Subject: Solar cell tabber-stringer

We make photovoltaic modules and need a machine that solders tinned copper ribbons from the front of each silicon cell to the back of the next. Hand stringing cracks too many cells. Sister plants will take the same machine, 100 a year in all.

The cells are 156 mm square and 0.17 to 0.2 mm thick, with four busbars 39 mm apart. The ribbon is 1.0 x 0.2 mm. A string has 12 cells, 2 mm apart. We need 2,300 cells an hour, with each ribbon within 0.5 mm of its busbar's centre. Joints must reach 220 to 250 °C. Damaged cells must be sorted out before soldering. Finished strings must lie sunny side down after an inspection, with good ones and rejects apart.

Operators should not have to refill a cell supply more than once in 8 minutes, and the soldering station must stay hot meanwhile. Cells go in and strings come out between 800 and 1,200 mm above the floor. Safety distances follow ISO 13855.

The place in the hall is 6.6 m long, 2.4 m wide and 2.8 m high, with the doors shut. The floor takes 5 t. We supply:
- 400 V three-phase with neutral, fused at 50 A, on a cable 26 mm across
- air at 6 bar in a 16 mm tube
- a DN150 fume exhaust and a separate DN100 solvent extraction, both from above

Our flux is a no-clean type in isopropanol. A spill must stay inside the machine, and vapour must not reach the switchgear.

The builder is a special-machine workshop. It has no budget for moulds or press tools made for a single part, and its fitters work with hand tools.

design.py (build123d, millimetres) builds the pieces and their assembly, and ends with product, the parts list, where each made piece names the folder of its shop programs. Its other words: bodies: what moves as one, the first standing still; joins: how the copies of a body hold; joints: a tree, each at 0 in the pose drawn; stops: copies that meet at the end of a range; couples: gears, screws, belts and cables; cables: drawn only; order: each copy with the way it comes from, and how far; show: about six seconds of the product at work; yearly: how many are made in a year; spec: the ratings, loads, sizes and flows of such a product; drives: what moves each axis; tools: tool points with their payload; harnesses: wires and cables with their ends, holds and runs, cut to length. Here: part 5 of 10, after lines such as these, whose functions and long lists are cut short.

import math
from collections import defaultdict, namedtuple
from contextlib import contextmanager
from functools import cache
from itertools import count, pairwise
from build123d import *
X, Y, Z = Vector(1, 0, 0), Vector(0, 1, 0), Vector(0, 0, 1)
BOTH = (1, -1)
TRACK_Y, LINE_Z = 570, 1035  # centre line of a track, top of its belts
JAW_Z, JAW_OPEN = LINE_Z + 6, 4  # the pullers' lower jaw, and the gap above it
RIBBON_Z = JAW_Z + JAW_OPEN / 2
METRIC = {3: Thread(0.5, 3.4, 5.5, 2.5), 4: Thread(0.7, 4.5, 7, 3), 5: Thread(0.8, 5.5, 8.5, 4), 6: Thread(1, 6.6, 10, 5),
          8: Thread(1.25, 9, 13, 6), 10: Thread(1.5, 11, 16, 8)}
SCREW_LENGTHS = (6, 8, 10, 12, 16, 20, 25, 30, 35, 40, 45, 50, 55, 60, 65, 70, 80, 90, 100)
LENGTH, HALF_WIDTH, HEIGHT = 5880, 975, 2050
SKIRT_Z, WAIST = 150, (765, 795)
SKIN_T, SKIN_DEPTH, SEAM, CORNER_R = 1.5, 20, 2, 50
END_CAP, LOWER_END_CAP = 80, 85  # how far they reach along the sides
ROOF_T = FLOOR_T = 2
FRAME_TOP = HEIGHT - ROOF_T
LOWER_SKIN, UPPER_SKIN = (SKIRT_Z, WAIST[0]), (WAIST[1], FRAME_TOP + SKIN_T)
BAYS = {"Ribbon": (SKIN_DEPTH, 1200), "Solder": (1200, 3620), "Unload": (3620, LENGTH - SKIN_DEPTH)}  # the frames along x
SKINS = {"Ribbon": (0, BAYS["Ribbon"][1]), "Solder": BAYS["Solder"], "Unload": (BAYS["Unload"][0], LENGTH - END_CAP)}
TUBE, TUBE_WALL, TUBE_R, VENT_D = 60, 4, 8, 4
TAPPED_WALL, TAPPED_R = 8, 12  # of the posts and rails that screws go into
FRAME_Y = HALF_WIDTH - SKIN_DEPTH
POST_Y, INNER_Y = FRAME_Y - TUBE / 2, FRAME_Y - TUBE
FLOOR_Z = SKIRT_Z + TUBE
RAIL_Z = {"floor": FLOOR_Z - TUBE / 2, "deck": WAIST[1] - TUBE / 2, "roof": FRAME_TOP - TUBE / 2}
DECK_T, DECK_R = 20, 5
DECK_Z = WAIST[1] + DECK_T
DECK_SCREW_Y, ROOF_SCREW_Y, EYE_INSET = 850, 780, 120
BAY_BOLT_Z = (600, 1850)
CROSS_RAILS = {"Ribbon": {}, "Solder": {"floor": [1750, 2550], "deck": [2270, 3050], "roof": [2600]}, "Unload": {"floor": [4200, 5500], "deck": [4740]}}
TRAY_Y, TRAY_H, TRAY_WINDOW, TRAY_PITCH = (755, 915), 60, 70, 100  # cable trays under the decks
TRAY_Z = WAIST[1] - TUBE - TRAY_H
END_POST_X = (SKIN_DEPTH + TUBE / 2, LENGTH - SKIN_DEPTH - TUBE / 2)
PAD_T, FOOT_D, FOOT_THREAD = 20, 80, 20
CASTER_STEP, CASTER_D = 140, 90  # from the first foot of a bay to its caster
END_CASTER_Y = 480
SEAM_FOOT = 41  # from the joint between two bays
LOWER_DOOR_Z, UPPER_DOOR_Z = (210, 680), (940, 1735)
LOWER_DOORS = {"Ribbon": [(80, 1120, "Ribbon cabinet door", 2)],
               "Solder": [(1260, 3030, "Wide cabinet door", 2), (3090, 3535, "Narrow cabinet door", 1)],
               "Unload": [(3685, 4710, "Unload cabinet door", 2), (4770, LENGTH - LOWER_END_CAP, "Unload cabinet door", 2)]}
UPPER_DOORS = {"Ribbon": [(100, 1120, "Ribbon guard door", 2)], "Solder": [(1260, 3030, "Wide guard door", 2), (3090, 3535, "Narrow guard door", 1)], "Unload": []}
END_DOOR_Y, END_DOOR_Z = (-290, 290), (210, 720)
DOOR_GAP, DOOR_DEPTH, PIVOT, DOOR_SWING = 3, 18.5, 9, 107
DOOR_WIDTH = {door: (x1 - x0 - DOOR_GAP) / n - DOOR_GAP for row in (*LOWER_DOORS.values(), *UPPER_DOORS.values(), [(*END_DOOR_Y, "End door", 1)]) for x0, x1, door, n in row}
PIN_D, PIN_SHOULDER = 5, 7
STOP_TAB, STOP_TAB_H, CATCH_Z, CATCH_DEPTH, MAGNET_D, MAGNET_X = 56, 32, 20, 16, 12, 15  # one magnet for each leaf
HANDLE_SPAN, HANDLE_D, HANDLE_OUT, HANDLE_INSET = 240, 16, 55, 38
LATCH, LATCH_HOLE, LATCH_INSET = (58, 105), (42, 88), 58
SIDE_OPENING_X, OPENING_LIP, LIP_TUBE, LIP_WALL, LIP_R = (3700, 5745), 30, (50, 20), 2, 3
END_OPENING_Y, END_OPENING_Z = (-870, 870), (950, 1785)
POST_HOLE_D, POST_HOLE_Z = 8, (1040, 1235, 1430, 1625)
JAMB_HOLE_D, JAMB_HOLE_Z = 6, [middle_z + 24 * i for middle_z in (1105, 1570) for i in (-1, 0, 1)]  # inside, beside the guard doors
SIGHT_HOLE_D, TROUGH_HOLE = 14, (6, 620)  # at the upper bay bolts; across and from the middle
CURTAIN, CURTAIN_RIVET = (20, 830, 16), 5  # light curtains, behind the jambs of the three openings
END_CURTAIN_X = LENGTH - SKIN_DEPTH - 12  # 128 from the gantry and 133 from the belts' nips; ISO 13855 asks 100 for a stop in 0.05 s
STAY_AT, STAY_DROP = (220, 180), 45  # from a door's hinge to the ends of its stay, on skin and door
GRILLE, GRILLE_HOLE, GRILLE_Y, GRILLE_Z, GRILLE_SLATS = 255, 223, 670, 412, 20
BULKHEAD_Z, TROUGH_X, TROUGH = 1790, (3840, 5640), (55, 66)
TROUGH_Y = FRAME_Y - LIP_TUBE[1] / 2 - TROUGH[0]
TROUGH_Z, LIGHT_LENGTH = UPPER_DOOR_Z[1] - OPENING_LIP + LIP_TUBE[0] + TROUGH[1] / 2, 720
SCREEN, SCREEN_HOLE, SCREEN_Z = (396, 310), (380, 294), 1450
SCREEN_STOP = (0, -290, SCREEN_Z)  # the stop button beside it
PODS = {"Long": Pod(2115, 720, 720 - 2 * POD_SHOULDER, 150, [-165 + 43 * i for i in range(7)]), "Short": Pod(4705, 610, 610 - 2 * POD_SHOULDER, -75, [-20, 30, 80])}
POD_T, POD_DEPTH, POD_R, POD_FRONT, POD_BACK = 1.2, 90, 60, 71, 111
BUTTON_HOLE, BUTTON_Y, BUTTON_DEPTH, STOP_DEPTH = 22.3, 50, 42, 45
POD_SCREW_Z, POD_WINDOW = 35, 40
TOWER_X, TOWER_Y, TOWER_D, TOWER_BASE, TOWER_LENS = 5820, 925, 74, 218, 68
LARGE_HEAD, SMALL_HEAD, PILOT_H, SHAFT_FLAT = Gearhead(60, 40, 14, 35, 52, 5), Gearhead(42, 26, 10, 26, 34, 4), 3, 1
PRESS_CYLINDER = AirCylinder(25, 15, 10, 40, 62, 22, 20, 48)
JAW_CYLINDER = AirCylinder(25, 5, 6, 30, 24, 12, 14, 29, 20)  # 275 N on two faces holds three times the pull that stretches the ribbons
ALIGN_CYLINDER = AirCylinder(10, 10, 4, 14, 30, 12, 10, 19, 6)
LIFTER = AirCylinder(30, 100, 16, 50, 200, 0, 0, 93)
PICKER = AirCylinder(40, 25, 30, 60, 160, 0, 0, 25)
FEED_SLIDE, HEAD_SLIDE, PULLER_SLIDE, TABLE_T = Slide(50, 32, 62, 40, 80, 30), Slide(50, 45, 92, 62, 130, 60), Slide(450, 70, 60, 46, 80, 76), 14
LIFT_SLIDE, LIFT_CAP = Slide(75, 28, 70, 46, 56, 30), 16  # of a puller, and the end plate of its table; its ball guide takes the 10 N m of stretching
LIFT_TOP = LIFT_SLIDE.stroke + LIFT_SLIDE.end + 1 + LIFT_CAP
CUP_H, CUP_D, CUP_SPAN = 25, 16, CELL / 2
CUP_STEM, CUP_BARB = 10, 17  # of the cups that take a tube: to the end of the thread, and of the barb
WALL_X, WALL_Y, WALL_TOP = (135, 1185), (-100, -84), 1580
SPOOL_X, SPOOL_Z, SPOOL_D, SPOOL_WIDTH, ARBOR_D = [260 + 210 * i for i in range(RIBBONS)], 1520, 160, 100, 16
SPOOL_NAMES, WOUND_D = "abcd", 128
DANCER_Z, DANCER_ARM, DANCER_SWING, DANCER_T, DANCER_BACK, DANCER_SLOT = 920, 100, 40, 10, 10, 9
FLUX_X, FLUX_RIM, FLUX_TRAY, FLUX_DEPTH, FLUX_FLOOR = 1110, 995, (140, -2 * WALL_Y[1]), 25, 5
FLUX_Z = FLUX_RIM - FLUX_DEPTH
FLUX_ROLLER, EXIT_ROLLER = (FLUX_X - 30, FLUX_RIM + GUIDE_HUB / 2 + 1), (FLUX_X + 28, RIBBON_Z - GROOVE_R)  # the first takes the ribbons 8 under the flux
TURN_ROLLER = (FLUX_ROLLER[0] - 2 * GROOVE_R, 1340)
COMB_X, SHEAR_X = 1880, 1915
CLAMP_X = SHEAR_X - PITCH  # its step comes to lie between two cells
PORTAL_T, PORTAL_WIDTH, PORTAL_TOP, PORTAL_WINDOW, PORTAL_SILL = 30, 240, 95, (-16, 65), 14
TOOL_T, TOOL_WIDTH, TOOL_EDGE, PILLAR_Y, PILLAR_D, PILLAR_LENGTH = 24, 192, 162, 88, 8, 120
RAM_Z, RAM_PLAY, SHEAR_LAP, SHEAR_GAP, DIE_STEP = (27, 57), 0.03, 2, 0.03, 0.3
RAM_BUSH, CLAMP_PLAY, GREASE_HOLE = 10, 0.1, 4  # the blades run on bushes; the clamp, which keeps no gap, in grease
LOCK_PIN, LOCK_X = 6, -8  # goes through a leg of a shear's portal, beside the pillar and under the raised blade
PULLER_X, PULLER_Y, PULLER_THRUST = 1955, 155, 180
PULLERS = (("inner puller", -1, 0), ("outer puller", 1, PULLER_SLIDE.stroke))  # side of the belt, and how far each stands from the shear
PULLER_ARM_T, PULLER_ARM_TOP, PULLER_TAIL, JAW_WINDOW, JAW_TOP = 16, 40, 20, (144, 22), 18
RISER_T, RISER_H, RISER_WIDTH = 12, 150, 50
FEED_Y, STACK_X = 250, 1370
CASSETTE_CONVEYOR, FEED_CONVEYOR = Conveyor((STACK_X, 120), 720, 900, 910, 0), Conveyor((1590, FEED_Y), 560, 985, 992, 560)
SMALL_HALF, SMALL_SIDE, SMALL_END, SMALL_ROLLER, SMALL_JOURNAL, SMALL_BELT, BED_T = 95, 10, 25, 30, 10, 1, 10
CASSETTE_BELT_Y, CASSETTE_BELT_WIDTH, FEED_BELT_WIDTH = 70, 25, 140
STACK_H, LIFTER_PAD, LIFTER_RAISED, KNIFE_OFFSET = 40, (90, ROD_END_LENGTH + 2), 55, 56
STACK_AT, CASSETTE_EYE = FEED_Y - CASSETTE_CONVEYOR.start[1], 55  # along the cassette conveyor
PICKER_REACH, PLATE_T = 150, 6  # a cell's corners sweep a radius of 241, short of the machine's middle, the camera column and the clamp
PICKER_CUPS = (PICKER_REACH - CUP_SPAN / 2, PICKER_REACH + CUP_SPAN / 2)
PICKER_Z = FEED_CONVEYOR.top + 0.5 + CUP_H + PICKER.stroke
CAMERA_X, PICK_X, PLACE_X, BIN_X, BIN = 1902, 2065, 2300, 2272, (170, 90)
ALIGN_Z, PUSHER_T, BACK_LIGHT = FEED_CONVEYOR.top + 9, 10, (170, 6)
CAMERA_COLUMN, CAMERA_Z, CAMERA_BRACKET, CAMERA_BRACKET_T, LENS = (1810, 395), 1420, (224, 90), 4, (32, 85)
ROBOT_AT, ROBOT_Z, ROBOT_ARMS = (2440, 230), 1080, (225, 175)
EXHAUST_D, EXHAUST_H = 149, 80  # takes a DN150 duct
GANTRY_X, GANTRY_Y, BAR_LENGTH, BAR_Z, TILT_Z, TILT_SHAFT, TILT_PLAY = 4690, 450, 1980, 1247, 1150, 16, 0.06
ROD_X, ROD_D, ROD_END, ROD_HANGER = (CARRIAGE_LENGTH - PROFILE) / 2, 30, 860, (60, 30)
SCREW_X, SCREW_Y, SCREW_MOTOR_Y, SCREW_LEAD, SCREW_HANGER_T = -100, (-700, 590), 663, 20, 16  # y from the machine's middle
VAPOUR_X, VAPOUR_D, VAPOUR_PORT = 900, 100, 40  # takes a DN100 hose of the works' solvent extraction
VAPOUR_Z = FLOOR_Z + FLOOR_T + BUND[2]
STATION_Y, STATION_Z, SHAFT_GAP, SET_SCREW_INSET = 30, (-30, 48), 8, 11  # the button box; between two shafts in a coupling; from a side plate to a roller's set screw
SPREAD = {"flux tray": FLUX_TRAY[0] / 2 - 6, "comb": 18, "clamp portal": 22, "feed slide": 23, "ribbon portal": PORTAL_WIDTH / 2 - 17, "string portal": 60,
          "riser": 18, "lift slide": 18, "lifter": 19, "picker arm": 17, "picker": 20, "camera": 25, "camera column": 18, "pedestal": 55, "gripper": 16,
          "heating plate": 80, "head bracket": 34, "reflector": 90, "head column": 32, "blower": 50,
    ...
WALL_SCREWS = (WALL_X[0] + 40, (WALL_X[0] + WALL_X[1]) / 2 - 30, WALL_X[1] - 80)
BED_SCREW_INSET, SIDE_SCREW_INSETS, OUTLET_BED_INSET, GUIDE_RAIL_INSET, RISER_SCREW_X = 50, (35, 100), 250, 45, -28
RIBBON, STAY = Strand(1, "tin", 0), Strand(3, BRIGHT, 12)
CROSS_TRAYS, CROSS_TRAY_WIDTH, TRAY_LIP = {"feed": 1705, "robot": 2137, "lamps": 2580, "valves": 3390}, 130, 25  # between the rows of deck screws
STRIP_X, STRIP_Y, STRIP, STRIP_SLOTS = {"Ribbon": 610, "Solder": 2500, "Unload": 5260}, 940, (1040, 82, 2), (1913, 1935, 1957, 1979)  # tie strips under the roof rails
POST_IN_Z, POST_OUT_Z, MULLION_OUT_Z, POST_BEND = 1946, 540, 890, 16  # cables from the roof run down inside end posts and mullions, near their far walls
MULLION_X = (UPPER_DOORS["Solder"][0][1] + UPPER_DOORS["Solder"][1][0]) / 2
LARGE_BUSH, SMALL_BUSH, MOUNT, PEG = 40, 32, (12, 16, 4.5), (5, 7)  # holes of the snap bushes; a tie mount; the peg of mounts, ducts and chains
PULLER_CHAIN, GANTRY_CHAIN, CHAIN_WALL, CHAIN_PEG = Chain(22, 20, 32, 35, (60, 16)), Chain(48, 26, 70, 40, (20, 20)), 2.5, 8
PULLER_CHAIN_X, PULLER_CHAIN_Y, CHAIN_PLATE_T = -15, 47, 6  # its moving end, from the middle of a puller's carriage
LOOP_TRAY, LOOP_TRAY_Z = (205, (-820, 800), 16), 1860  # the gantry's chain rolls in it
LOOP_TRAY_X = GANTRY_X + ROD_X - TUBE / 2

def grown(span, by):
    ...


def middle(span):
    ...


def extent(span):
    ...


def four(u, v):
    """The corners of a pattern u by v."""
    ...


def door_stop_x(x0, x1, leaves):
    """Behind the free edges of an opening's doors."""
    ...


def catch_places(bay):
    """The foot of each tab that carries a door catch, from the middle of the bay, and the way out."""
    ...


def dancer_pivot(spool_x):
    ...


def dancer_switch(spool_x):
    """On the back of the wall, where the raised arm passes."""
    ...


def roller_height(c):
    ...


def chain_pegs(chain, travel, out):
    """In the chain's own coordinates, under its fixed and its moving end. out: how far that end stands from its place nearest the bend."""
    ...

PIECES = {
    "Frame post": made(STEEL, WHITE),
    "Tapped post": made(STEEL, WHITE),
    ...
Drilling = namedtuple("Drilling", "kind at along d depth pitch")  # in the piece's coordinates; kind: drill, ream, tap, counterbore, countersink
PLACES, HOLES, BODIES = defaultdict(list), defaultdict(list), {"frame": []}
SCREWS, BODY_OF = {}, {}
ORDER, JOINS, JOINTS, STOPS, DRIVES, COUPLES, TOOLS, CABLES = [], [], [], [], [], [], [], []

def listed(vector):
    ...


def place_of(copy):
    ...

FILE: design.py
class Fitter:
    """Fits pieces in a module's own coordinates. Side 1 is the rear track; side -1 gives its mirror image, the front track."""

    def __init__(self, side=1, track="", origin=Location(), steps=ORDER):
        self.side, self.track, self.origin, self.steps = side, track, origin, steps

    def point(self, at):
        p = (self.origin * Location(Vector(at))).position
        return Vector(p.X, self.side * p.Y, p.Z)

    def way(self, direction):
        return (self.point(direction) - self.point((0, 0, 0))).normalized()

    def named(self, body):
        return body if body == "frame" else body + self.track

    def at(self, origin, turn=0):
        return Fitter(self.side, self.track, self.origin * Location(tuple(origin), (0, 0, turn)), self.steps)

    def place(self, name, at=(0, 0, 0), z=Z, x=None, body="frame", even="y"):
        """A new copy. even: the axis along which the piece is symmetric, so that it also serves in the mirrored track."""
        x = x or (Y if abs(z.X) > 0.99 else X)
        x_dir, z_dir = (self.way(v) * (self.side if even == axis else 1) for v, axis in ((x, "x"), (z, "z")))
        PLACES[name].append(Plane(self.point(at), x_dir=x_dir, z_dir=z_dir).location)
        copy = f"{name}-{len(PLACES[name])}"
        BODY_OF[copy] = body
        if body != "frame":
            BODIES.setdefault(self.named(body), []).append(copy)
        return copy

    def step(self, what, come=Z, travel=60):
        """come: the side that it comes from, or a list of moves from its place outward."""
        step = {"put": [what] if isinstance(what, str) else list(what)}
        if isinstance(come, list):
            step["path"] = [listed(self.way(move) * move.length) for move in come]
        elif self.steps:
            step.update({"from": listed(self.way(come)), "travel": travel})
        self.steps.append(step)
        return what

    def put(self, name, at=(0, 0, 0), z=Z, x=None, body="frame", even="y", come=Z, travel=60, **joins):
        copy = self.step(self.place(name, at, z, x, body, even), come, travel)
        for how, others in joins.items():
            self.join(copy, others, how)
        return copy

    def put_all(self, name, places, z=Z, x=None, body="frame", even="y", come=Z, travel=60, **joins):
        row = self.step([self.place(name, at, z, x, body, even) for at in places], come, travel)
        for how, others in joins.items():
            self.join(row, others, how)
        return row

    def unit(self, case, output, at, z, on, moves, shift=Vector(), x=None, come=Z, travel=60):
        """A bought unit: its case on one body and its output on another, shifted from its home position."""
        return self.step([self.place(case, at, z, x, on), self.place(output, Vector(at) + shift, z, x, moves)], come, travel)

    def lay(self, name, at, how, **place):
        """A belt or hose, which has no straight way in."""
        copy = self.place(name, at, **place)
        self.steps.append({"put": [copy], "in_place": how})
        return copy

    @staticmethod
    def join(these, those, how):
        these, those = ([c] if isinstance(c, str) else c for c in (these, those))
        JOINS.extend([a, b, how] for a in these for b in those)

    @contextmanager
    def bench(self, name, come=Z, travel=400):
        """What is built aside, and then put in as one."""
        aside = Fitter(self.side, self.track, self.origin, [])
        yield aside
        self.steps.append({"group": name + self.track, "steps": aside.steps})
        self.step("@" + name + self.track, come, travel)

    def hole(self, copy, at, along, d, depth, kind="drill", pitch=0):
        own = place_of(copy).inverse()
        mouth, inner = ((own * Location(self.point(p))).position for p in (Vector(at), Vector(at) + along))
        hole = Drilling(kind, listed(mouth), listed(inner - mouth), d, round(depth, 2), pitch or (METRIC[d].pitch if kind == "tap" else 0))
        if hole not in (holes := HOLES[copy.rpartition("-")[0]]):
            holes.append(hole)

    def screw(self, kind, d, length, head, along, into):
        name = f"{kind} {'' if kind == 'Tapping screw' else 'M'}{d}x{length}"
        SCREWS[name] = kind, d, length
        return self.place(name, head, -along, body=BODY_OF[into])

    def screws(self, d, seats, along, grip, through, into, bite=None, sink=0, kind="Cap screw", slot=0, come=None):
        """seats: where the screws enter `into`; grip: from there back to their heads; sink: counterbore; slot: depth of a profile's slot above the thread."""
        through = [through] if isinstance(through, str) else through
        # In a slot the screw goes into the profile's tapped core, in place of a T-nut
        # Set screws, rod threads and the screws on whatever moves go in with thread locker, which is listed as no join
        length = next(n for n in SCREW_LENGTHS if n >= grip + slot + (bite or 1.5 * d))
        row = []
        for seat in map(Vector, seats):
            head = seat - along * grip
            row.append(self.screw(kind, d, length, head, along, into))
            self.hole(into, seat + along * slot, along, d, length - grip - slot + 2 * METRIC[d].pitch, "tap")
            for copy in through:
                self.hole(copy, head, along, METRIC[d].clear, grip)
            if sink:
                self.hole(through[0], head - along * sink, along, math.ceil(METRIC[d].head + 1), sink, "counterbore")
            if kind == "Flat screw":
                self.hole(through[0], head, along, 2.24 * d, 0.62 * d, "countersink")
        return self.step(row, come or -along, length + sink + 2)

    def deck_screws(self, d, spots, into):
        """Up through the deck into what stands on it."""
        seats = [(u, v, DECK_Z - self.origin.position.Z) for u, v in spots]
        return self.screws(d, seats, Z, DECK_T, deck_under(self.point(seats[0]).X), into, come=[-200 * Z])

    def tapping_screws(self, seats, along, grip, through, into, come=None):
        for seat in seats:
            self.hole(through, seat, -along, 4.5, grip)
            self.hole(into, seat, along, 3.2, 2)
        return self.step([self.screw("Tapping screw", 4.2, 9.5, seat - along * grip, along, into) for seat in seats], come or -along, 12)

    def set_screw(self, d, length, tip, along, wall, into):
        """Its tip bears on a shaft; wall: from there out to the surface."""
        self.hole(into, Vector(tip) - along * wall, along, d, wall + 1.5, "tap")
        return self.step(self.screw("Set screw", d, length, Vector(tip) - along * length, along, into), -along, wall + 2)

    def screw_in(self, name, seats, out, into, depth, x=None, reach=0):
        """Parts with a thread of their own, which points to their -z. reach: of a tip that goes on past the thread."""
        thread = PIECES[name]["threads"][0]
        for seat in seats:
            self.hole(into, seat, -out, thread["d"], depth, "tap", thread["pitch"])
        return self.put_all(name, seats, out, x, BODY_OF[into], come=out, travel=max(reach, abs(thread["to"][2])) + 2)

    def joint(self, name, kind, on, at, axis, limits=None, stop=None, **more):
        """The joint has the name of the body that it moves. stop: the two copies that meet at its ends, or a pair for each end."""
        axis = self.way(axis) * (self.side if kind == "hinge" else 1)
        JOINTS.append({"name": self.named(name), "type": kind, "on": self.named(on), "moves": self.named(name), "at": listed(self.point(at)), "axis": listed(axis),
                       **({"range": list(limits)} if limits else {}), **more})
        if stop:
            pairs = [stop, stop] if isinstance(stop[0], str) else stop
            STOPS.extend({"joint": self.named(name), "at": end, "between": list(pair)} for end, pair in zip(limits, pairs))

    def drive(self, name, by, rated, peak, speed, brake=False):
        DRIVES.append({"joint": self.named(name), "by": list(by), "rated": rated, "peak": peak, "speed": speed, "brake": brake})

    def tool(self, copy, at, kg):
        TOOLS.append({"on": copy, "at": listed(self.point(at)), "payload_kg": kg})

    def cable(self, kind, through):
        """A ribbon or rope through (body, point, direction)."""
        CABLES.append({"d": kind.d, "finish": kind.finish, "through": [[self.named(body), listed(self.point(at)), listed(self.way(way))] for body, at, way in through]})

    def line(self, kind, *runs):
        """runs: (body, corners). The corners are rounded, and the line hangs free from one run to the next."""
        through = []
        for body, corners in runs:
            corners = [Vector(c) for c in corners]
            legs = [(a, b) for a, b in pairwise(corners) if (b - a).length > 0.1]
            for i, (a, b) in enumerate(legs):
                way, bent = (b - a).normalized(), (i > 0, i < len(legs) - 1)
                setback = min(kind.bend, (b - a).length / max(sum(bent), 1))
                start, end = a + way * setback * bent[0], b - way * setback * bent[1]
                through += [(body, start, way)] + [(body, end, way)] * ((end - start).length > 0.5)
        self.cable(kind, through)


INNER_RAILS = {}  # rails and posts that later pieces are fixed to


def deck_under(x):
    return next(f"{bay} deck-1" for bay, span in BAYS.items() if x < span[1])


def skin_of(bay, level, side):
    return f"{bay} {level} skin {'rear' if side > 0 else 'front'}-1"


def fit_bush(f, copy, at, out, wall, hole=LARGE_BUSH, way=()):
    """It keeps the edge of a hole off the cables. way: on from its seat into the open."""
    f.hole(copy, at, -out, hole, wall)
    f.put(f"Snap bush {hole}", at, out, come=[out * (TUBE_WALL + 3), *way], press=copy)


def fit_bay(f, bay):
    """One welded frame with its skins stitch-welded on, its feet and its deck. Gives its posts by end and side."""
    first, last = grown(BAYS[bay], -TUBE / 2)
    centre, posts, rails = middle(BAYS[bay]), {}, {}

    def post(x, s, come):
        outer = x < TUBE or x > LENGTH - TUBE
        name = "End post" if outer else "Tapped post" if bay == "Solder" else "Frame post"
        posts[x, s] = f.put(name, (x, s * POST_Y, SKIRT_Z), x=s * X if outer else X if x == first else -X, come=come)
        inner_holes(posts[x, s], x, s, *{"End post": (POST_HOLE_D, POST_HOLE_Z), "Tapped post": (JAMB_HOLE_D, JAMB_HOLE_Z, TAPPED_WALL), "Frame post": (SIGHT_HOLE_D, BAY_BOLT_Z[1:])}[name])

    def inner_holes(tube, x, s, d, heights, wall=TUBE_WALL):
        for z in heights:
            f.hole(tube, (x, s * INNER_Y, z), s * Y, d, wall)

    def end_rails(x, come):
        return f.step([f.place(name, (x, 0, z), Y) for name, z in zip(("Cross rail", "Deck rail", "Roof rail"), RAIL_Z.values())], come)

    post(first, -1, Z)
    ties = {first: end_rails(first, Y)}
    post(first, 1, Y)
    for level, z in RAIL_Z.items():
        rails[level] = f.put_all(f"{bay} long rail", [(centre, s * POST_Y, z) for s in BOTH], X, come=X)
        if level in CROSS_RAILS[bay]:
            INNER_RAILS[bay, level] = f.put_all("Cross rail" if (bay, level) != ("Solder", "floor") else "Floor rail", [(x, 0, z) for x in CROSS_RAILS[bay][level]], Y, weld=rails[level])
    for s in BOTH:
        f.put(f"{bay} cable tray", (centre, s * middle(TRAY_Y), TRAY_Z), x=s * X, come=-Z, weld=rails["deck"][s < 0])
        f.put("Tie strip", (STRIP_X[bay], s * STRIP_Y, FRAME_TOP - TUBE), -s * Y, s * X, come=-Z, weld=rails["roof"][s < 0])
    f.put(f"{bay} floor", (centre, 0, FLOOR_Z), come=X, travel=extent(BAYS[bay]), weld=rails["floor"])
    for s in BOTH:
        post(last, s, X)
    ties[last] = end_rails(last, X)
    for (x, s), copy in posts.items():
        f.join(copy, ties[x] + [pair[s < 0] for pair in rails.values()], "weld")
    INNER_RAILS[bay, "ends"], INNER_RAILS[bay, "earth"] = [ties[x][2] for x in (first, last)], ties[first][1]
    inset = {first: SEAM_FOOT - TUBE / 2, last: TUBE / 2 - SEAM_FOOT}
    pads = [((x + inset[x] * ("End" not in copy), s * POST_Y, SKIRT_Z), copy) for (x, s), copy in posts.items()]
    if bay == "Unload":
        pads += [((CROSS_RAILS[bay]["floor"][-1], s * END_CASTER_Y, SKIRT_Z), INNER_RAILS[bay, "floor"][-1]) for s in BOTH]
    if bay == "Solder":
        pads += [((centre, s * POST_Y, SKIRT_Z), rails["floor"][s < 0]) for s in BOTH]
    plates = f.step([f.place("Foot pad" if first + TUBE < at[0] < LENGTH - TUBE else "Long foot pad", at, x=X if at[0] < LENGTH - TUBE else -X) for at, _ in pads], -Z, 20)
    for plate, (_, tube) in zip(plates, pads):
        f.join(plate, tube, "weld")
    for s in BOTH:
        for (_, left, *_), (right, *_) in pairwise(UPPER_DOORS[bay]):
            x = (left + right) / 2
            mullion = f.put("Mullion", (x, s * POST_Y, (RAIL_Z["deck"] + RAIL_Z["roof"]) / 2), x=s * X, come=s * Y, travel=TUBE + 10, weld=[rails[level][s < 0] for level in ("deck", "roof")])
            inner_holes(mullion, x, s, JAMB_HOLE_D, JAMB_HOLE_Z)
    lips = fit_opening_frames(f, posts, first, last) if bay == "Unload" else None
    if bay == "Unload":
        INNER_RAILS[bay, "rods"] = f.put_all("Gantry rail", [(GANTRY_X + s * ROD_X, 0, RAIL_Z["roof"]) for s in BOTH], Y, weld=rails["roof"])
        INNER_RAILS[bay, "screw"] = f.put("Drive rail", (GANTRY_X + SCREW_X, 0, RAIL_Z["roof"]), Y, weld=rails["roof"])
        f.put("Loop tray", (LOOP_TRAY_X, 0, LOOP_TRAY_Z), come=-Z, weld=INNER_RAILS[bay, "rods"][0])
    if bay == "Solder":
        f.put_all("Cross tray", [(x, 0, TRAY_Z) for x in CROSS_TRAYS.values()], x=Y, come=-Z, weld=[f"{bay} cable tray-{i}" for i in (1, 2)])
    for s in BOTH:
        for level, span in (("lower", LOWER_SKIN), ("upper", UPPER_SKIN)):
            seams = [rails["deck"][s < 0]] if level == "lower" else [rails["roof"][s < 0], *(lips[s] if lips else [rails["deck"][s < 0]])]
            f.put(skin_of(bay, level, s)[:-2], (middle(SKINS[bay]), s * HALF_WIDTH, span[0]), s * Y, -s * X, come=s * Y, weld=seams)
    if bay == "Ribbon":
        for name, span, rail in zip(("Inlet panel", "Screen panel"), (LOWER_SKIN, UPPER_SKIN), ties[first][1:]):
            f.put(name, (0, 0, span[0]), -X, -Y, come=-X, weld=rail)
        f.join("Screen panel-1", [posts[first, s] for s in BOTH], "weld")
    if bay == "Unload":
        cap = f.put("Lower end cap", (LENGTH, 0, SKIRT_Z), X, Y, come=X, travel=100, weld=ties[last][1])
        for s in BOTH:
            f.put("Corner filler", (last, s * POST_Y, WAIST[0] - SKIN_T / 2), s * Z, come=[10 * Z, 80 * (X + s * Y)], weld=[cap, posts[last, s]])
        f.put("Upper end cap", (LENGTH, 0, WAIST[1]), X, Y, come=X, travel=100, weld=ties[last][2])
    feet = []
    for plate, (at, tube) in zip(plates, pads):
        for name, x in [("Levelling foot" if "post" in tube else "Caster", 0)] + [("Caster", CASTER_STEP)] * (at[0] < first + TUBE):
            under = Vector(at) + Vector(x, 0, -PAD_T)
            f.hole(plate, under, Z, FOOT_THREAD, PAD_T, "tap", 2.5)
            feet.append(f.place(name, under, -Z, -Y if at[1] > 0 else Y))
    f.step(feet, -Z)
    plate = f.put(f"{bay} deck", (centre, 0, DECK_Z), come=X if bay == "Ribbon" else -X, travel=extent(BAYS[bay]) + 50)
    for x, y in four(extent(BAYS[bay]) - 2 * EYE_INSET, 2 * (INNER_Y - EYE_INSET)):
        f.hole(plate, (centre + x, y, DECK_Z), -Z, 16, DECK_T, "tap", 2)
    for x in (first, last):
        f.screws(8, [(x, s * DECK_SCREW_Y, WAIST[1]) for s in BOTH], -Z, DECK_T - 9, plate, ties[x][1], bite=TAPPED_WALL, sink=9)
    return posts


def fit_opening_frames(f, posts, first, last):
    """The rebates round the side openings, the trough over the rear one and the bulkhead."""
    (high, deep), lips = LIP_TUBE, {}
    sill, head = grown(UPPER_DOOR_Z, high / 2 - OPENING_LIP)
    for s in BOTH:
        y = s * (FRAME_Y - deep / 2)
        lips[s] = f.put_all("Opening rail", [((first + last) / 2, y, z) for z in (sill, head)], X, come=s * Y, weld=[posts[first, s], posts[last, s]])
        INNER_RAILS["jambs", s] = f.put_all("Opening jamb", [(x, y, middle(UPPER_DOOR_Z)) for x in grown(SIDE_OPENING_X, high / 2 - OPENING_LIP)], x=s * X, come=s * Y, weld=lips[s])
        INNER_RAILS["end post", s] = posts[last, s]
    f.put("Light trough", (middle(TROUGH_X), TROUGH_Y, TROUGH_Z), -Y, come=-Y, weld=lips[1][1])
    f.put("Bulkhead", (first + 20, 0, BULKHEAD_Z), X, Y, come=-X, weld=[posts[first, s] for s in BOTH])
    return lips


def fit_frames(f):
    """The outer bays are rolled up to the soldering bay and bolted to it."""
    middle_posts = fit_bay(f, "Solder")
    for bay, way, face in (("Ribbon", X, BAYS["Solder"][0]), ("Unload", -X, BAYS["Solder"][1])):
        with f.bench(f"{bay.lower()} bay", -way, 100) as b:
            posts = fit_bay(b, bay)
        for s in BOTH:
            for z in BAY_BOLT_Z:
                f.screws(8, [(face, s * POST_Y, z)], way, TUBE_WALL, posts[face - way.X * TUBE / 2, s], middle_posts[face + way.X * TUBE / 2, s],
                         sink=TUBE - TUBE_WALL, come=[-200 * way, -100 * s * Y])


def next_opening(start, door_end, out):
    """From behind a cabinet door, out through the nearest opening that is still empty."""
    level = (GRILLE_Z - start.Z) * Z
    if VAPOUR_X < door_end < BAYS["Ribbon"][1]:
        return [(BAY_BOLT_Z[0] - start.Z) * Z, -start.Y * Y, (VAPOUR_X - start.X) * X, (LINE_Z - BAY_BOLT_Z[0]) * Z]
    if door_end < LENGTH - 2 * LOWER_END_CAP:
        return [level, (door_end + 200 - start.X) * X, 200 * out]
    return [level, (LENGTH - 150 - start.X) * X, (GRILLE_Y * out.X - start.Y) * Y, 200 * X]


def fit_door(f, name, skin, jamb, along, out, opening_z, stop):
    """jamb: the hinged side of the opening on the outer face; along: toward the free edge. The pins stand plumb, so the door stays where it is put."""
    width, body = DOOR_WIDTH[name], f"{name.lower()} {len(PLACES[name]) + 1}"
    edge = Vector(*jamb, middle(opening_z)) + along * DOOR_GAP
    with f.bench(body, out) as b:
        door = b.put(name, edge, out, along, body)
        if "guard" in name:
            b.put(name.split()[0] + " pane", edge + along * width / 2 - out * SKIN_T, out, along, body, come=-out, glue=door)  # glazing tape in place of screwed strips
            grip = edge + along * (width - HANDLE_INSET)
            handle = b.put("Bow handle", grip, out, along, body, come=out)
            b.screws(6, [grip + s * Z * HANDLE_SPAN / 2 for s in BOTH], out, SKIN_T, door, handle, kind="Button screw")
        else:
            b.put("Flush latch", edge + along * (width - LATCH_INSET), out, along, body, come=out, clamp=door)
    axis, reach = edge + (along - out) * PIVOT, extent(opening_z) / 2
    for s in BOTH:
        head = axis + s * Z * (reach - DOOR_GAP - SKIN_T)
        f.hole(skin, axis + s * Z * reach, s * Z, PIN_D + 0.3, SKIN_T)
        f.hole(door, head, s * Z, PIN_SHOULDER, SKIN_T)
        way = [-40 * s * Z, -100 * out]
        if opening_z != UPPER_DOOR_Z:
            way += next_opening(sum(way, head), max(edge.X, (edge + along * width).X), out)
        f.put("Hinge pin", head, s * Z, body=body, come=way, press=door)
    f.joint(body, "hinge", "frame", axis, along.cross(out), (0, DOOR_SWING), [(door, stop), (door, "Lower end cap-1" if jamb[0] == LENGTH - LOWER_END_CAP else skin)])
    run_stay(f, body, edge + Z * reach, along, out)


def run_stay(f, body, corner, along, out):
    """A wire rope earths the door, and comes taut as the door meets the jamb, so that no push levers on the pins."""
    (fixed, moving), lane = STAY_AT, corner - out * (SKIN_DEPTH + STAY.bend)
    turn = (math.dist((fixed, 0), polar(moving, DOOR_SWING)) + fixed + moving) / 2
    f.line(STAY, ("frame", [corner + along * fixed - out * SKIN_DEPTH, lane + along * fixed, lane + along * (turn - STAY_DROP)]),
           (body, [p - Z * STAY_DROP for p in (lane + along * (turn - STAY_DROP), lane + along * moving, corner + along * moving - out * SKIN_T)]))


def fit_catches(f):
    for bay, span in BAYS.items():
        for foot, out in catch_places(bay):
            seat = foot + Vector(middle(span), 0, FLOOR_Z + CATCH_Z) - FLOOR_T * out
            for s in BOTH:
                f.hole(f"{bay} floor-1", seat + s * MAGNET_X * out.cross(Z), out, MAGNET_D, FLOOR_T)
            f.put("Door catch", seat, out, come=[-30 * out, 60 * Z, 150 * out], snap=f"{bay} floor-1")


def fit_interlocks(f):
    for s in (-1, 1):
        for bay, row in UPPER_DOORS.items():
            for x0, x1, _, leaves in row:
                head = Vector(door_stop_x(x0, x1, leaves), s * HALF_WIDTH, UPPER_DOOR_Z[1] + SKIN_T)
                switch = f.put("Door interlock", head, s * Y, -s * X, come=-s * Y, travel=120)
                f.screws(4, [head - s * Y * 12], Z, SKIN_T, skin_of(bay, "upper", s), switch, kind="Button screw")


def fit_cable_ways(f):
    """Bushes where cables go into and out of the end posts and the mullion, and through the skin into the pods."""
    for x in END_POST_X:
        post, inward = near(f, "End post", (x, POST_Y, 0)), toward(x, LENGTH / 2) * X
        fit_bush(f, post, Vector(x, POST_Y, POST_IN_Z) + inward * TUBE / 2, inward, TUBE_WALL, way=[-150 * Y, 50 * inward])
        fit_bush(f, post, (x, INNER_Y, POST_OUT_Z), -Y, TUBE_WALL, way=[200 * inward])
    for out, z in ((-X, POST_IN_Z), (X, POST_IN_Z), (-X, MULLION_OUT_Z)):
        fit_bush(f, near(f, "Mullion", (0, POST_Y, 0)), Vector(MULLION_X, POST_Y, z) + out * TUBE / 2, out, TUBE_WALL, way=[-150 * Y] * (z == POST_IN_Z))
    for pod in PODS.values():
        fit_bush(f, skin_of(deck_under(pod.x).split()[0], "upper", f.side), (pod.x, HALF_WIDTH - SKIN_T, WAIST[1] + POD_SCREW_Z), -Y, SKIN_T, SMALL_BUSH, [30 * Z, -60 * Y, 240 * Z])


def fit_doors(f):
    for s in (-1, 1):
        y = s * HALF_WIDTH
        for level, rows, span in (("lower", LOWER_DOORS, LOWER_DOOR_Z), ("upper", UPPER_DOORS, UPPER_DOOR_Z)):
            for bay, row in rows.items():
                skin, stop = skin_of(bay, level, s), f"{bay} floor-1"
                for x0, x1, name, leaves in row:
                    if level == "upper":
                        stop = near(f, "Door interlock", (door_stop_x(x0, x1, leaves), y, span[1]))
                    for x, along in ((x0, X), (x1, -X))[2 - leaves:]:
                        fit_door(f, name, skin, (x, y), along, s * Y, span, stop)
    fit_door(f, "End door", "Lower end cap-1", (LENGTH, END_DOOR_Y[1]), -Y, X, END_DOOR_Z, "Unload floor-1")


def fit_pod(f, kind, bay, side):
    pod, skin = PODS[kind], skin_of(bay, "upper", side)
    m = f.at((pod.x, side * HALF_WIDTH, WAIST[1]), 0 if side > 0 else 180)
    with m.bench(f"{kind.lower()} pod {'rear' if side > 0 else 'front'}", Y, 60) as b:
        front = b.put(f"{kind} pod front")
        back = b.put(f"{kind} pod back", come=-Y, travel=POD_DEPTH + 10, weld=front)
        b.put("Stop button", (-pod.stop, BUTTON_Y, POD_FRONT), clamp=front)
        b.put_all("Push button", [(-x, BUTTON_Y, POD_FRONT) for x in pod.buttons], clamp=front)
    m.tapping_screws([Vector(s * pod.well / 2, 0, POD_SCREW_Z) for s in BOTH], Y, SKIN_T, skin, back)


def fit_roofs(f):
    for bay, fit in zip(BAYS, (fit_vapour_duct, fit_extraction, fit_towers)):
        with f.bench(f"{bay.lower()} roof", Z, HEIGHT - VAPOUR_Z + 20 if bay == "Ribbon" else 600) as b:
            roof = b.put(f"{bay} roof", (middle(SKINS[bay]), 0, FRAME_TOP))
            fit(b, roof)
        for x, rail in zip(grown(BAYS[bay], -TUBE / 2), INNER_RAILS[bay, "ends"]):
            f.screws(6, [(x, s * ROOF_SCREW_Y, FRAME_TOP) for s in BOTH], -Z, ROOF_T, roof, rail, kind="Button screw")


def fit_vapour_duct(f, roof):
    """It hangs in the roof, and its hole in the deck steadies it."""
    duct = f.put("Vapour duct", (VAPOUR_X, 0, VAPOUR_Z), come=-Z, travel=EXHAUST_H + 20, weld=roof)
    f.hole(deck_under(VAPOUR_X), (VAPOUR_X, 0, DECK_Z), -Z, VAPOUR_D + 4, DECK_T)
    for s in BOTH:
        for z in (DECK_Z + VAPOUR_PORT, FLUX_RIM):
            f.hole(duct, (VAPOUR_X, s * VAPOUR_D / 2, z), -s * Y, VAPOUR_PORT, VAPOUR_D / 8)


def fit_towers(f, roof):
    """Their nuts are tightened before the roof goes on, as they come to lie inside the end posts."""
    for s in BOTH:
        at = Vector(TOWER_X, s * TOWER_Y, HEIGHT)
        f.hole(roof, at, -Z, 16, ROOF_T)
        tower = [f.place("Tower base", at)] + [f.place(f"{colour} lamp unit", at + Z * (TOWER_BASE + i * TOWER_LENS)) for i, colour in enumerate(("Green", "Amber", "Red"))]
        f.join(f.step(tower)[0], roof, "clamp")


def fit_filter_fans(f):
    f.put_all("Filter fan", [(LENGTH, s * GRILLE_Y, GRILLE_Z) for s in BOTH], X, Y, come=X, travel=110, snap="Lower end cap-1")


def fit_light_curtains(f):
    """A pair across each opening of the unloading bay."""
    def rivet(tube, at, out, way):
        for k in BOTH:
            f.hole(tube, at + k * Z * SPREAD["light curtain"], -out, CURTAIN_RIVET, TUBE_WALL)
        f.put("Light curtain", at, out, Z.cross(out), come=[12 * out, *way, 1200 * Z], press=tube)

    for s in BOTH:
        for jamb in INNER_RAILS["jambs", s]:
            at = place_of(jamb).position - s * Y * LIP_TUBE[1] / 2
            rivet(jamb, at, -s * Y, [-150 * s * Y])
        rivet(INNER_RAILS["end post", s], Vector(END_CURTAIN_X, s * INNER_Y, middle(END_OPENING_Z)), -s * Y, [-110 * s * Y, -108 * X])


def fit_trim(f):
    f.put("Touch screen", (0, 0, SCREEN_Z), -X, -Y, come=-X, travel=70, snap="Screen panel-1")
    f.hole("Screen panel-1", SCREEN_STOP, X, BUTTON_HOLE, SKIN_T)
    f.put("Stop button", SCREEN_STOP, -X, come=-X, clamp="Screen panel-1")


def fit_work_light(f):
    at = Vector(middle(TROUGH_X), TROUGH_Y, TROUGH_Z)
    from_behind = [-12 * Y, -200 * Z, 200 * Y]
    light = f.put("Work light", at, -Y, come=from_behind)
    f.tapping_screws([at + s * X * (LIGHT_LENGTH / 2 + 10) for s in BOTH], Y, 2, light, "Light trough-1", from_behind)


def fit_pods(f):
    for side in (-1, 1):
        fit_pod(f, "Long", "Solder", side)
        fit_pod(f, "Short", "Unload", side)


def fit_motor(f, name, head, at, way, plate, wall, body, sink=0):
    """A gearmotor behind a plate, screwed from the front, with the flat or key of its shaft up."""
    at = Vector(at)
    motor = f.unit(name, name + " shaft", at, way, "frame", body, x=Z, come=-way)
    f.screws(head.screw, [at + way.cross(Z) * s * head.circle / 2 for s in BOTH], -way, wall - sink, plate, motor[0], sink=sink)
    return motor


def fit_bearing(f, bearing, at, way, body, come):
    """Gives the outer and the inner ring."""
    return f.unit(f"Outer ring {bearing.name}", f"Inner ring {bearing.name}", at, way, "frame", body, come=come, travel=40)


def fit_cylinder(f, name, c, at, way, ports, holder, wall, tool, face, speed, gap=None):
    """A cylinder screwed into a wall by its nose, and its rod into the tool, which begins at `face` from the cylinder's shoulder.
    ports: the way that they look; gap: what the tool closes, if it meets the holder before the stroke ends."""
    at, body = Vector(at), BODY_OF[tool]
    nose_pitch, rod_pitch = (PIECES[each]["threads"][0]["pitch"] for each in (name, name + " rod"))
    f.hole(holder, at, way, c.nose, wall, "tap", nose_pitch)
    f.hole(tool, at + way * face, way, c.rod, c.tip - face + 2 * rod_pitch, "tap", rod_pitch)
    unit = f.unit(name, name + " rod", at, way, BODY_OF[holder], body, x=ports, come=-way)
    f.joint(body, "slide", BODY_OF[holder], at, way, (0, gap or c.stroke), [unit, (tool, holder) if gap else unit])
    f.drive(body, unit, thrust(c.bore) - c.spring, thrust(c.bore) - c.spring, speed)


def thrust(piston, less=0):
    """Newtons at 6 bar."""
    return round(0.6 * math.pi / 4 * (piston ** 2 - less ** 2))


def belt_joints(f, name, driven, idle, rollers, belt):
    f.joint(name, "hinge", "frame", driven, Y)
    f.joint(name + " idler", "hinge", "frame", idle, Y)
    COUPLES.append({"follows": f.named(name + " idler"), "drive": f.named(name), "between": rollers[::-1], "belt": belt})

def fit_ribbon_supply(track):
    f, (back, face) = track.at((0, TRACK_Y, 0)), WALL_Y
    with f.bench("ribbon supply", [40 * Z, -50 * X, 1400 * Z]) as b:
        wall = b.put("Spool wall", (0, middle(WALL_Y), DECK_Z))
        for letter, x in zip(SPOOL_NAMES, SPOOL_X):
            spool, dancer, pivot = f"spool {letter}", f"dancer {letter}", dancer_pivot(x)
            motor = fit_motor(b, "Spool motor", LARGE_HEAD, (x, back, SPOOL_Z), Y, wall, extent(WALL_Y), spool)
            b.put("Spool arbor", (x, -SPOOL_WIDTH / 2, SPOOL_Z), Y, body=spool, come=Y, press=motor[1])
            b.put("Ribbon spool", (x, -SPOOL_WIDTH / 2, SPOOL_Z), Y, body=spool, come=Y, travel=130)
            b.put("Spool nut", (x, SPOOL_WIDTH / 2, SPOOL_Z), Y, body=spool, come=Y)
            b.joint(spool, "hinge", "frame", (x, 0, SPOOL_Z), Y)
            b.drive(spool, motor, 4.2, 5.4, 720)
            u, v = polar(1, -DANCER_SWING / 2)
            along = Vector(u, 0, v)
            arm = b.put("Dancer arm", pivot + Y * (DANCER_T / 2 + 0.1), Y, along, dancer, come=Y)
            b.screw_in("Shoulder screw", [pivot], Y, wall, extent(WALL_Y))
            b.screw_in("Guide roller", [pivot + along * DANCER_ARM + Y * (DANCER_T + 0.1)], Y, arm, DANCER_T)
            b.joint(dancer, "hinge", "frame", pivot, -Y, (0, DANCER_SWING), (BODIES[b.named(dancer)][-1], wall), holds_by="load")
        b.screw_in("Guide roller", [(x, face, z) for x, z in (TURN_ROLLER, FLUX_ROLLER, EXIT_ROLLER)], Y, wall, extent(WALL_Y))
        b.screw_in("Proximity switch", [dancer_switch(x) for x in SPOOL_X], -Y, wall, extent(WALL_Y))
        with b.bench("flux bath", [-30 * Z, 200 * Y]) as c:
            tray = c.put("Flux tray", (FLUX_X, 0, FLUX_Z))
            c.put("Flux heater", (FLUX_X, 0, FLUX_Z), come=-Z, glue=tray)
        b.screws(5, [(FLUX_X + SPREAD["flux tray"] * s, face, FLUX_Z + FLUX_DEPTH / 2) for s in BOTH], Y, extent(WALL_Y), wall, tray)
    f.deck_screws(8, [(x, middle(WALL_Y)) for x in WALL_SCREWS], wall)


def fit_press(f, portal_name, tool, body, on="frame"):
    frame = f.put(portal_name, body=on)
    lower = f.put(f"Lower {tool}", body=on, come=-X)
    with f.bench(body + " ram", X, 60) as b:
        upper = b.put(f"Upper {tool}", body=body)
        for s in BOTH:
            if tool == "blade":
                b.put("Ram bush", s * PILLAR_Y * Y, body=body, press=upper)
                b.hole(frame, (LOCK_X, s * PORTAL_WIDTH / 2, RAM_Z[0] - LOCK_PIN / 2 - 0.2), -s * Y, LOCK_PIN + 0.2, (PORTAL_WIDTH - TOOL_WIDTH) / 2)
            else:
                b.hole(upper, (-TOOL_T / 2, s * PILLAR_Y, middle(RAM_Z)), X, GREASE_HOLE, TOOL_T / 2)
    f.put_all("Pillar", [(0, s * PILLAR_Y, PORTAL_TOP - PILLAR_LENGTH - 6) for s in BOTH], body=on, travel=130, press=[frame, lower])
    fit_cylinder(f, "Press cylinder", PRESS_CYLINDER, PORTAL_TOP * Z, -Z, -Y if body == "string shear" else Y, frame, PORTAL_TOP - PORTAL_WINDOW[1], upper, PORTAL_TOP - RAM_Z[1], 300)
    return frame


def fit_shear(f, portal_name, body, come=Z):
    with f.bench(body, come) as b:
        frame = fit_press(b, portal_name, "blade", body)
    return frame


def fit_ribbon_tools(track):
    f = track.at((COMB_X, TRACK_Y, RIBBON_Z))
    f.deck_screws(6, [(0, SPREAD["comb"] * s) for s in BOTH], f.put("Ribbon comb"))
    f, deck_top = track.at((CLAMP_X, TRACK_Y, RIBBON_Z)), DECK_Z - RIBBON_Z
    with f.bench("stretch clamp") as b:
        frame = fit_press(b, "Clamp portal", "clamp jaw", "stretch clamp", "ribbon feed")
        slide = b.unit("Feed slide", "Feed slide table", deck_top * Z, Z, "frame", "ribbon feed", come=-Z)
        b.screws(6, [(0, SPREAD["clamp portal"] * s, deck_top + FEED_SLIDE.height) for s in BOTH], -Z, PORTAL_SILL, frame, slide[1], bite=6)
    f.deck_screws(6, [(FEED_SLIDE.stroke / 2, SPREAD["feed slide"] * s) for s in BOTH], slide[0])
    f.joint("ribbon feed", "slide", "frame", deck_top * Z, X, (0, FEED_SLIDE.stroke), slide)
    f.drive("ribbon feed", slide, 2 * thrust(16), 2 * thrust(16), 300)
    f = track.at((SHEAR_X, TRACK_Y, RIBBON_Z))
    f.deck_screws(8, [(0, s * SPREAD["ribbon portal"]) for s in BOTH], fit_shear(f, "Ribbon portal", "ribbon shear"))


def fit_chain(f, name, chain, travel, out, at, away, *seats):
    """away: from its bend. seats: for its fixed and its moving end, the piece and the depth of the hole."""
    copy = f.lay(name, at, "threaded", x=away)
    for peg, (seat, depth) in zip(chain_pegs(chain, travel, out), seats):
        f.hole(seat, at + away * peg.X + Z * peg.Z, -Z, PEG[0], depth)
        f.join(copy, seat, "press")
    return copy


def fit_puller(track, name, side, out):
    """side: of the belt; out: how far it stands from the shear."""
    f, lift, jaw = track.at((PULLER_X, TRACK_Y, JAW_Z)), name + " lift", name + " jaw"
    base = Vector(0, side * PULLER_Y, DECK_Z - JAW_Z)
    with f.bench(name) as m:
        module = m.unit("Linear module", "Linear module carriage", base, Z, "frame", name, out * X)
        b, seat, top = m.at(out * X), base + PULLER_SLIDE.height * Z, Vector(LIFT_SLIDE.height / 2, base.Y, PULLER_TAIL - LIFT_TOP)
        riser = b.put("Puller riser", seat, body=name)
        plate = b.put("Chain plate", seat + Z * (RISER_T + CHAIN_PLATE_T / 2), side * Z, body=name, even="z")
        b.screws(5, [seat + Vector(RISER_SCREW_X, SPREAD["riser"] * s, 0) for s in BOTH], -Z, RISER_T + CHAIN_PLATE_T, [plate, riser], module[1], bite=7)
        cylinder = b.unit("Lift slide", "Lift slide table", top, -X, name, lift, x=Z, come=-X)
        b.screws(6, [seat + Vector(top.X, SPREAD["lift slide"] * s, RISER_H - 30) for s in BOTH], -X, RISER_T, riser, cylinder[0])
        arm = b.put("Puller arm", x=-side * X, body=lift, even="x")
        b.screws(5, [(0, base.Y + SPREAD["lift slide"] * s, PULLER_TAIL) for s in BOTH], -Z, PULLER_ARM_TOP - PULLER_TAIL - 6, arm, cylinder[1], sink=6)
        bar = b.put("Puller jaw", body=jaw, come=X)
        fit_cylinder(b, "Jaw cylinder", JAW_CYLINDER, PULLER_ARM_TOP * Z, -Z, side * Y, arm, PULLER_ARM_TOP - JAW_WINDOW[1], bar, PULLER_ARM_TOP - JAW_TOP, 100, JAW_OPEN)
        b.joint(lift, "slide", name, top, Z, (0, LIFT_SLIDE.stroke), cylinder)
        b.drive(lift, cylinder, 2 * thrust(20), 2 * thrust(20), 400)
        b.tool(arm, (0, 0, 0), 0.01)
    f.deck_screws(6, [(x, base.Y) for x in grown((0, PULLER_SLIDE.stroke), PULLER_SLIDE.end - 15)], module[0])
    chain = fit_chain(f, name.capitalize() + " chain", PULLER_CHAIN, PULLER_SLIDE.stroke, out, base + Vector(PULLER_CHAIN_X, side * PULLER_CHAIN_Y), X,
                      (deck_under(PULLER_X), PEG[1] + 3), (plate, CHAIN_PLATE_T))
    f.joint(name, "slide", "frame", base, X, (-out, PULLER_SLIDE.stroke - out), module, after={f.named(lift): LIFT_SLIDE.stroke}, flexes=chain)
    f.drive(name, module, PULLER_THRUST, 3 * PULLER_THRUST, 1000)


def fit_pullers(track):
    for puller in PULLERS:
        fit_puller(track, *puller)


def fit_small_conveyor(f, kind, c, belts, speed):
    """Two sides with a bed between them; the drive roller sits on the gearhead's shaft. Gives the sides, the bed and the belts."""
    body, z, side = kind.lower() + " belt", roller_height(c), SMALL_HALF + SMALL_SIDE / 2
    driven, idle = Vector(c.driven, 0, z), Vector(c.span - c.driven, 0, z)
    bed_screws = [Vector(x, 0, z + (SMALL_ROLLER - BED_T) / 2) for x in grown((0, c.span), -BED_SCREW_INSET)]
    near = f.put(f"{kind} motor side", -side * Y)
    motor = fit_motor(f, "Feed motor", SMALL_HEAD, driven - Y * (SMALL_HALF + SMALL_SIDE), Y, near, SMALL_SIDE, body)
    f.put("Roller bush", idle - Y * SMALL_HALF, -Y, come=Y, press=near)
    rollers = [f.put("Small drive roller", driven, Y, Z, body, come=Y), f.put("Small idler roller", idle, Y, Z, body + " idler", come=Y)]
    flat = SMALL_HEAD.shaft / 2 - SHAFT_FLAT
    f.set_screw(4, 8, driven + Vector(0, SET_SCREW_INSET - SMALL_HALF, flat), -Z, SMALL_ROLLER / 2 - flat, rollers[0])
    bed = f.put(f"{kind} bed", (0, 0, z + SMALL_ROLLER / 2), come=Y)
    f.screws(5, [p - Y * SMALL_HALF for p in bed_screws], Y, SMALL_SIDE, near, bed)
    if kind == "Feed":
        f.put("Back light", (CAMERA_X - c.start[0], 0, z + SMALL_ROLLER / 2 - BACK_LIGHT[1] - 0.2), even="x", rests=bed)
    loops = [f.lay(f"{kind} belt", (0, y, z), "wound") for y in belts]  # endless, and stretched over the rollers from the open side
    bushes = f.put_all("Roller bush", [p + Y * SMALL_HALF for p in (driven, idle)], Y, come=Y)
    far = f.put(f"{kind} plain side", side * Y, come=Y, press=bushes)
    f.screws(5, [p + Y * SMALL_HALF for p in bed_screws], -Y, SMALL_SIDE, far, bed)
    belt_joints(f, body, driven, idle, rollers, loops[0])
    f.drive(body, motor, 1.8, 2.3, speed)
    return (near, far), bed, loops


def bolt_small_conveyor(f, c, sides):
    for s, plate in zip((-1, 1), sides):
        f.deck_screws(5, [(x, s * (SMALL_HALF + SMALL_SIDE / 2)) for x in ((SIDE_SCREW_INSETS[0], c.span - SIDE_SCREW_INSETS[1]) if s < 0 else (c.span / 2,))], plate)


def fit_cassette_feed(track):
    c = CASSETTE_CONVEYOR
    f = track.at((*c.start, DECK_Z), 90)
    with f.bench("cassette conveyor") as b:  # one level, with the empty cassettes taken back by hand
        sides, bed, belts = fit_small_conveyor(b, "Cassette", c, [s * CASSETTE_BELT_Y for s in BOTH], 380)
        b.screw_in("End sensor", [(CASSETTE_EYE, 0, c.top - DECK_Z - SMALL_BELT - BED_T)], -Z, bed, BED_T + SMALL_BELT)
        b.screw_in("End sensor", [(STACK_AT + KNIFE_OFFSET, SMALL_HALF + SMALL_SIDE, FEED_CONVEYOR.top - DECK_Z)], Y, sides[1], SMALL_SIDE)
    bolt_small_conveyor(f, c, sides)
    m = track.at((STACK_X, FEED_Y, 0))
    m.hole(deck_under(STACK_X), DECK_Z * Z, -Z, LIFTER.rod + 6, DECK_T)
    lifter = m.unit("Lifter", "Lifter rod", WAIST[1] * Z, Z, "frame", "lifter", LIFTER_RAISED * Z, come=[-275 * Z, 900 * Y])
    m.screws(6, [(SPREAD["lifter"] * s, SPREAD["lifter"] * s, WAIST[1]) for s in BOTH], -Z, DECK_T, deck_under(STACK_X), lifter[0])
    top = Z * (FEED_CONVEYOR.top - STACK_H)
    f.put("Cassette", (STACK_AT, 0, c.top - DECK_Z), travel=100, rests=belts)
    f.screw_in("Air knife", [(STACK_AT + KNIFE_OFFSET, -SMALL_HALF - SMALL_SIDE / 2, c.side - DECK_Z)], Z, sides[0], 11, f.side * X)
    pad = m.put("Lifter pad", top, body="lifter")
    m.put("Cell stack", top, body="lifter", rests=pad)
    m.joint("lifter", "slide", "frame", top, Z, (-LIFTER_RAISED, LIFTER.stroke - LIFTER_RAISED), lifter)
    m.drive("lifter", lifter, 300, 900, 50, brake=True)
    m.tool(pad, top, 2.2)


def fit_picker(track):
    f, top = track.at((STACK_X + PICKER_REACH, FEED_Y, 0)), Z * (DECK_Z + PICKER.length)
    with f.bench("picker") as b:
        case, lift, spindle = b.step([b.place("Picker actuator", top, x=Y), b.place("Picker ram", top + PICKER.stroke * Z, body="picker lift"),
                                      b.place("Picker spindle", top + PICKER.stroke * Z, body="picker swing")])
        arm = b.put("Picker arm", PICKER_Z * Z, body="picker swing")
        b.screws(4, [(0, SPREAD["picker arm"] * s, PICKER_Z) for s in BOTH], -Z, PLATE_T, arm, spindle)
        b.screw_in("Barbed cup", [(s * r, 0, PICKER_Z) for s in BOTH for r in PICKER_CUPS], -Z, arm, PLATE_T, reach=CUP_BARB)
    f.deck_screws(6, [(0, SPREAD["picker"] * s) for s in BOTH], case)
    f.joint("picker lift", "slide", "frame", top, Z, (-PICKER.stroke, 0), (case, lift))
    f.drive("picker lift", (case, lift), thrust(PICKER.bore, PICKER.rod), thrust(PICKER.bore), 200)
    f.joint("picker swing", "hinge", "picker lift", top, Z, (0, 180))
    f.drive("picker swing", (lift, spindle), 1.9, 1.9, 240)
    f.tool(arm, (-PICKER_REACH, 0, PICKER_Z - CUP_H), 0.011)


def fit_feed_belt(track):
    c = FEED_CONVEYOR
    f, station = track.at((*c.start, DECK_Z)), CAMERA_X - c.start[0]
    with f.bench("feed conveyor") as b:
        sides, *_ = fit_small_conveyor(b, "Feed", c, [0], 1070)
        axis = Vector(station, -SMALL_HALF, ALIGN_Z - DECK_Z)
        pusher = b.put("Pusher", axis + 0.1 * Y, Y, body="aligner")
        fit_cylinder(b, "Align cylinder", ALIGN_CYLINDER, axis - SMALL_SIDE * Y, Y, -Z, sides[0], SMALL_SIDE, pusher, SMALL_SIDE + 0.1, 100)
    bolt_small_conveyor(f, c, sides)


def fit_camera(f):
    (x, y), eye = CAMERA_COLUMN, Vector(CAMERA_X, FEED_Y, CAMERA_Z)
    with f.bench("camera stand") as b:
        column = b.put("Camera column", (x, y, (DECK_Z + CAMERA_Z - 10) / 2), even="x")
        bracket = b.put("Camera bracket", eye, even="x", weld=column)
        camera = b.put("Camera", eye, travel=100)
        b.screws(4, [eye + SPREAD["camera"] * s * X for s in BOTH], Z, CAMERA_BRACKET_T, bracket, camera)
        b.put("Ring light", eye - LENS[1] * Z, come=-Z)
    f.deck_screws(10, [(x + SPREAD["camera column"] * s, y) for s in BOTH], column)


def robot_angles(x, y):
    """Shoulder from straight ahead (-x) and elbow, in degrees, that bring the quill over a point."""
    (a, b), dx, dy = ROBOT_ARMS, ROBOT_AT[0] - x, ROBOT_AT[1] - y
    elbow = -math.acos((dx * dx + dy * dy - a * a - b * b) / (2 * a * b))
    return math.degrees(math.atan2(dy, dx) - math.atan2(b * math.sin(elbow), a + b * math.cos(elbow))), math.degrees(elbow)
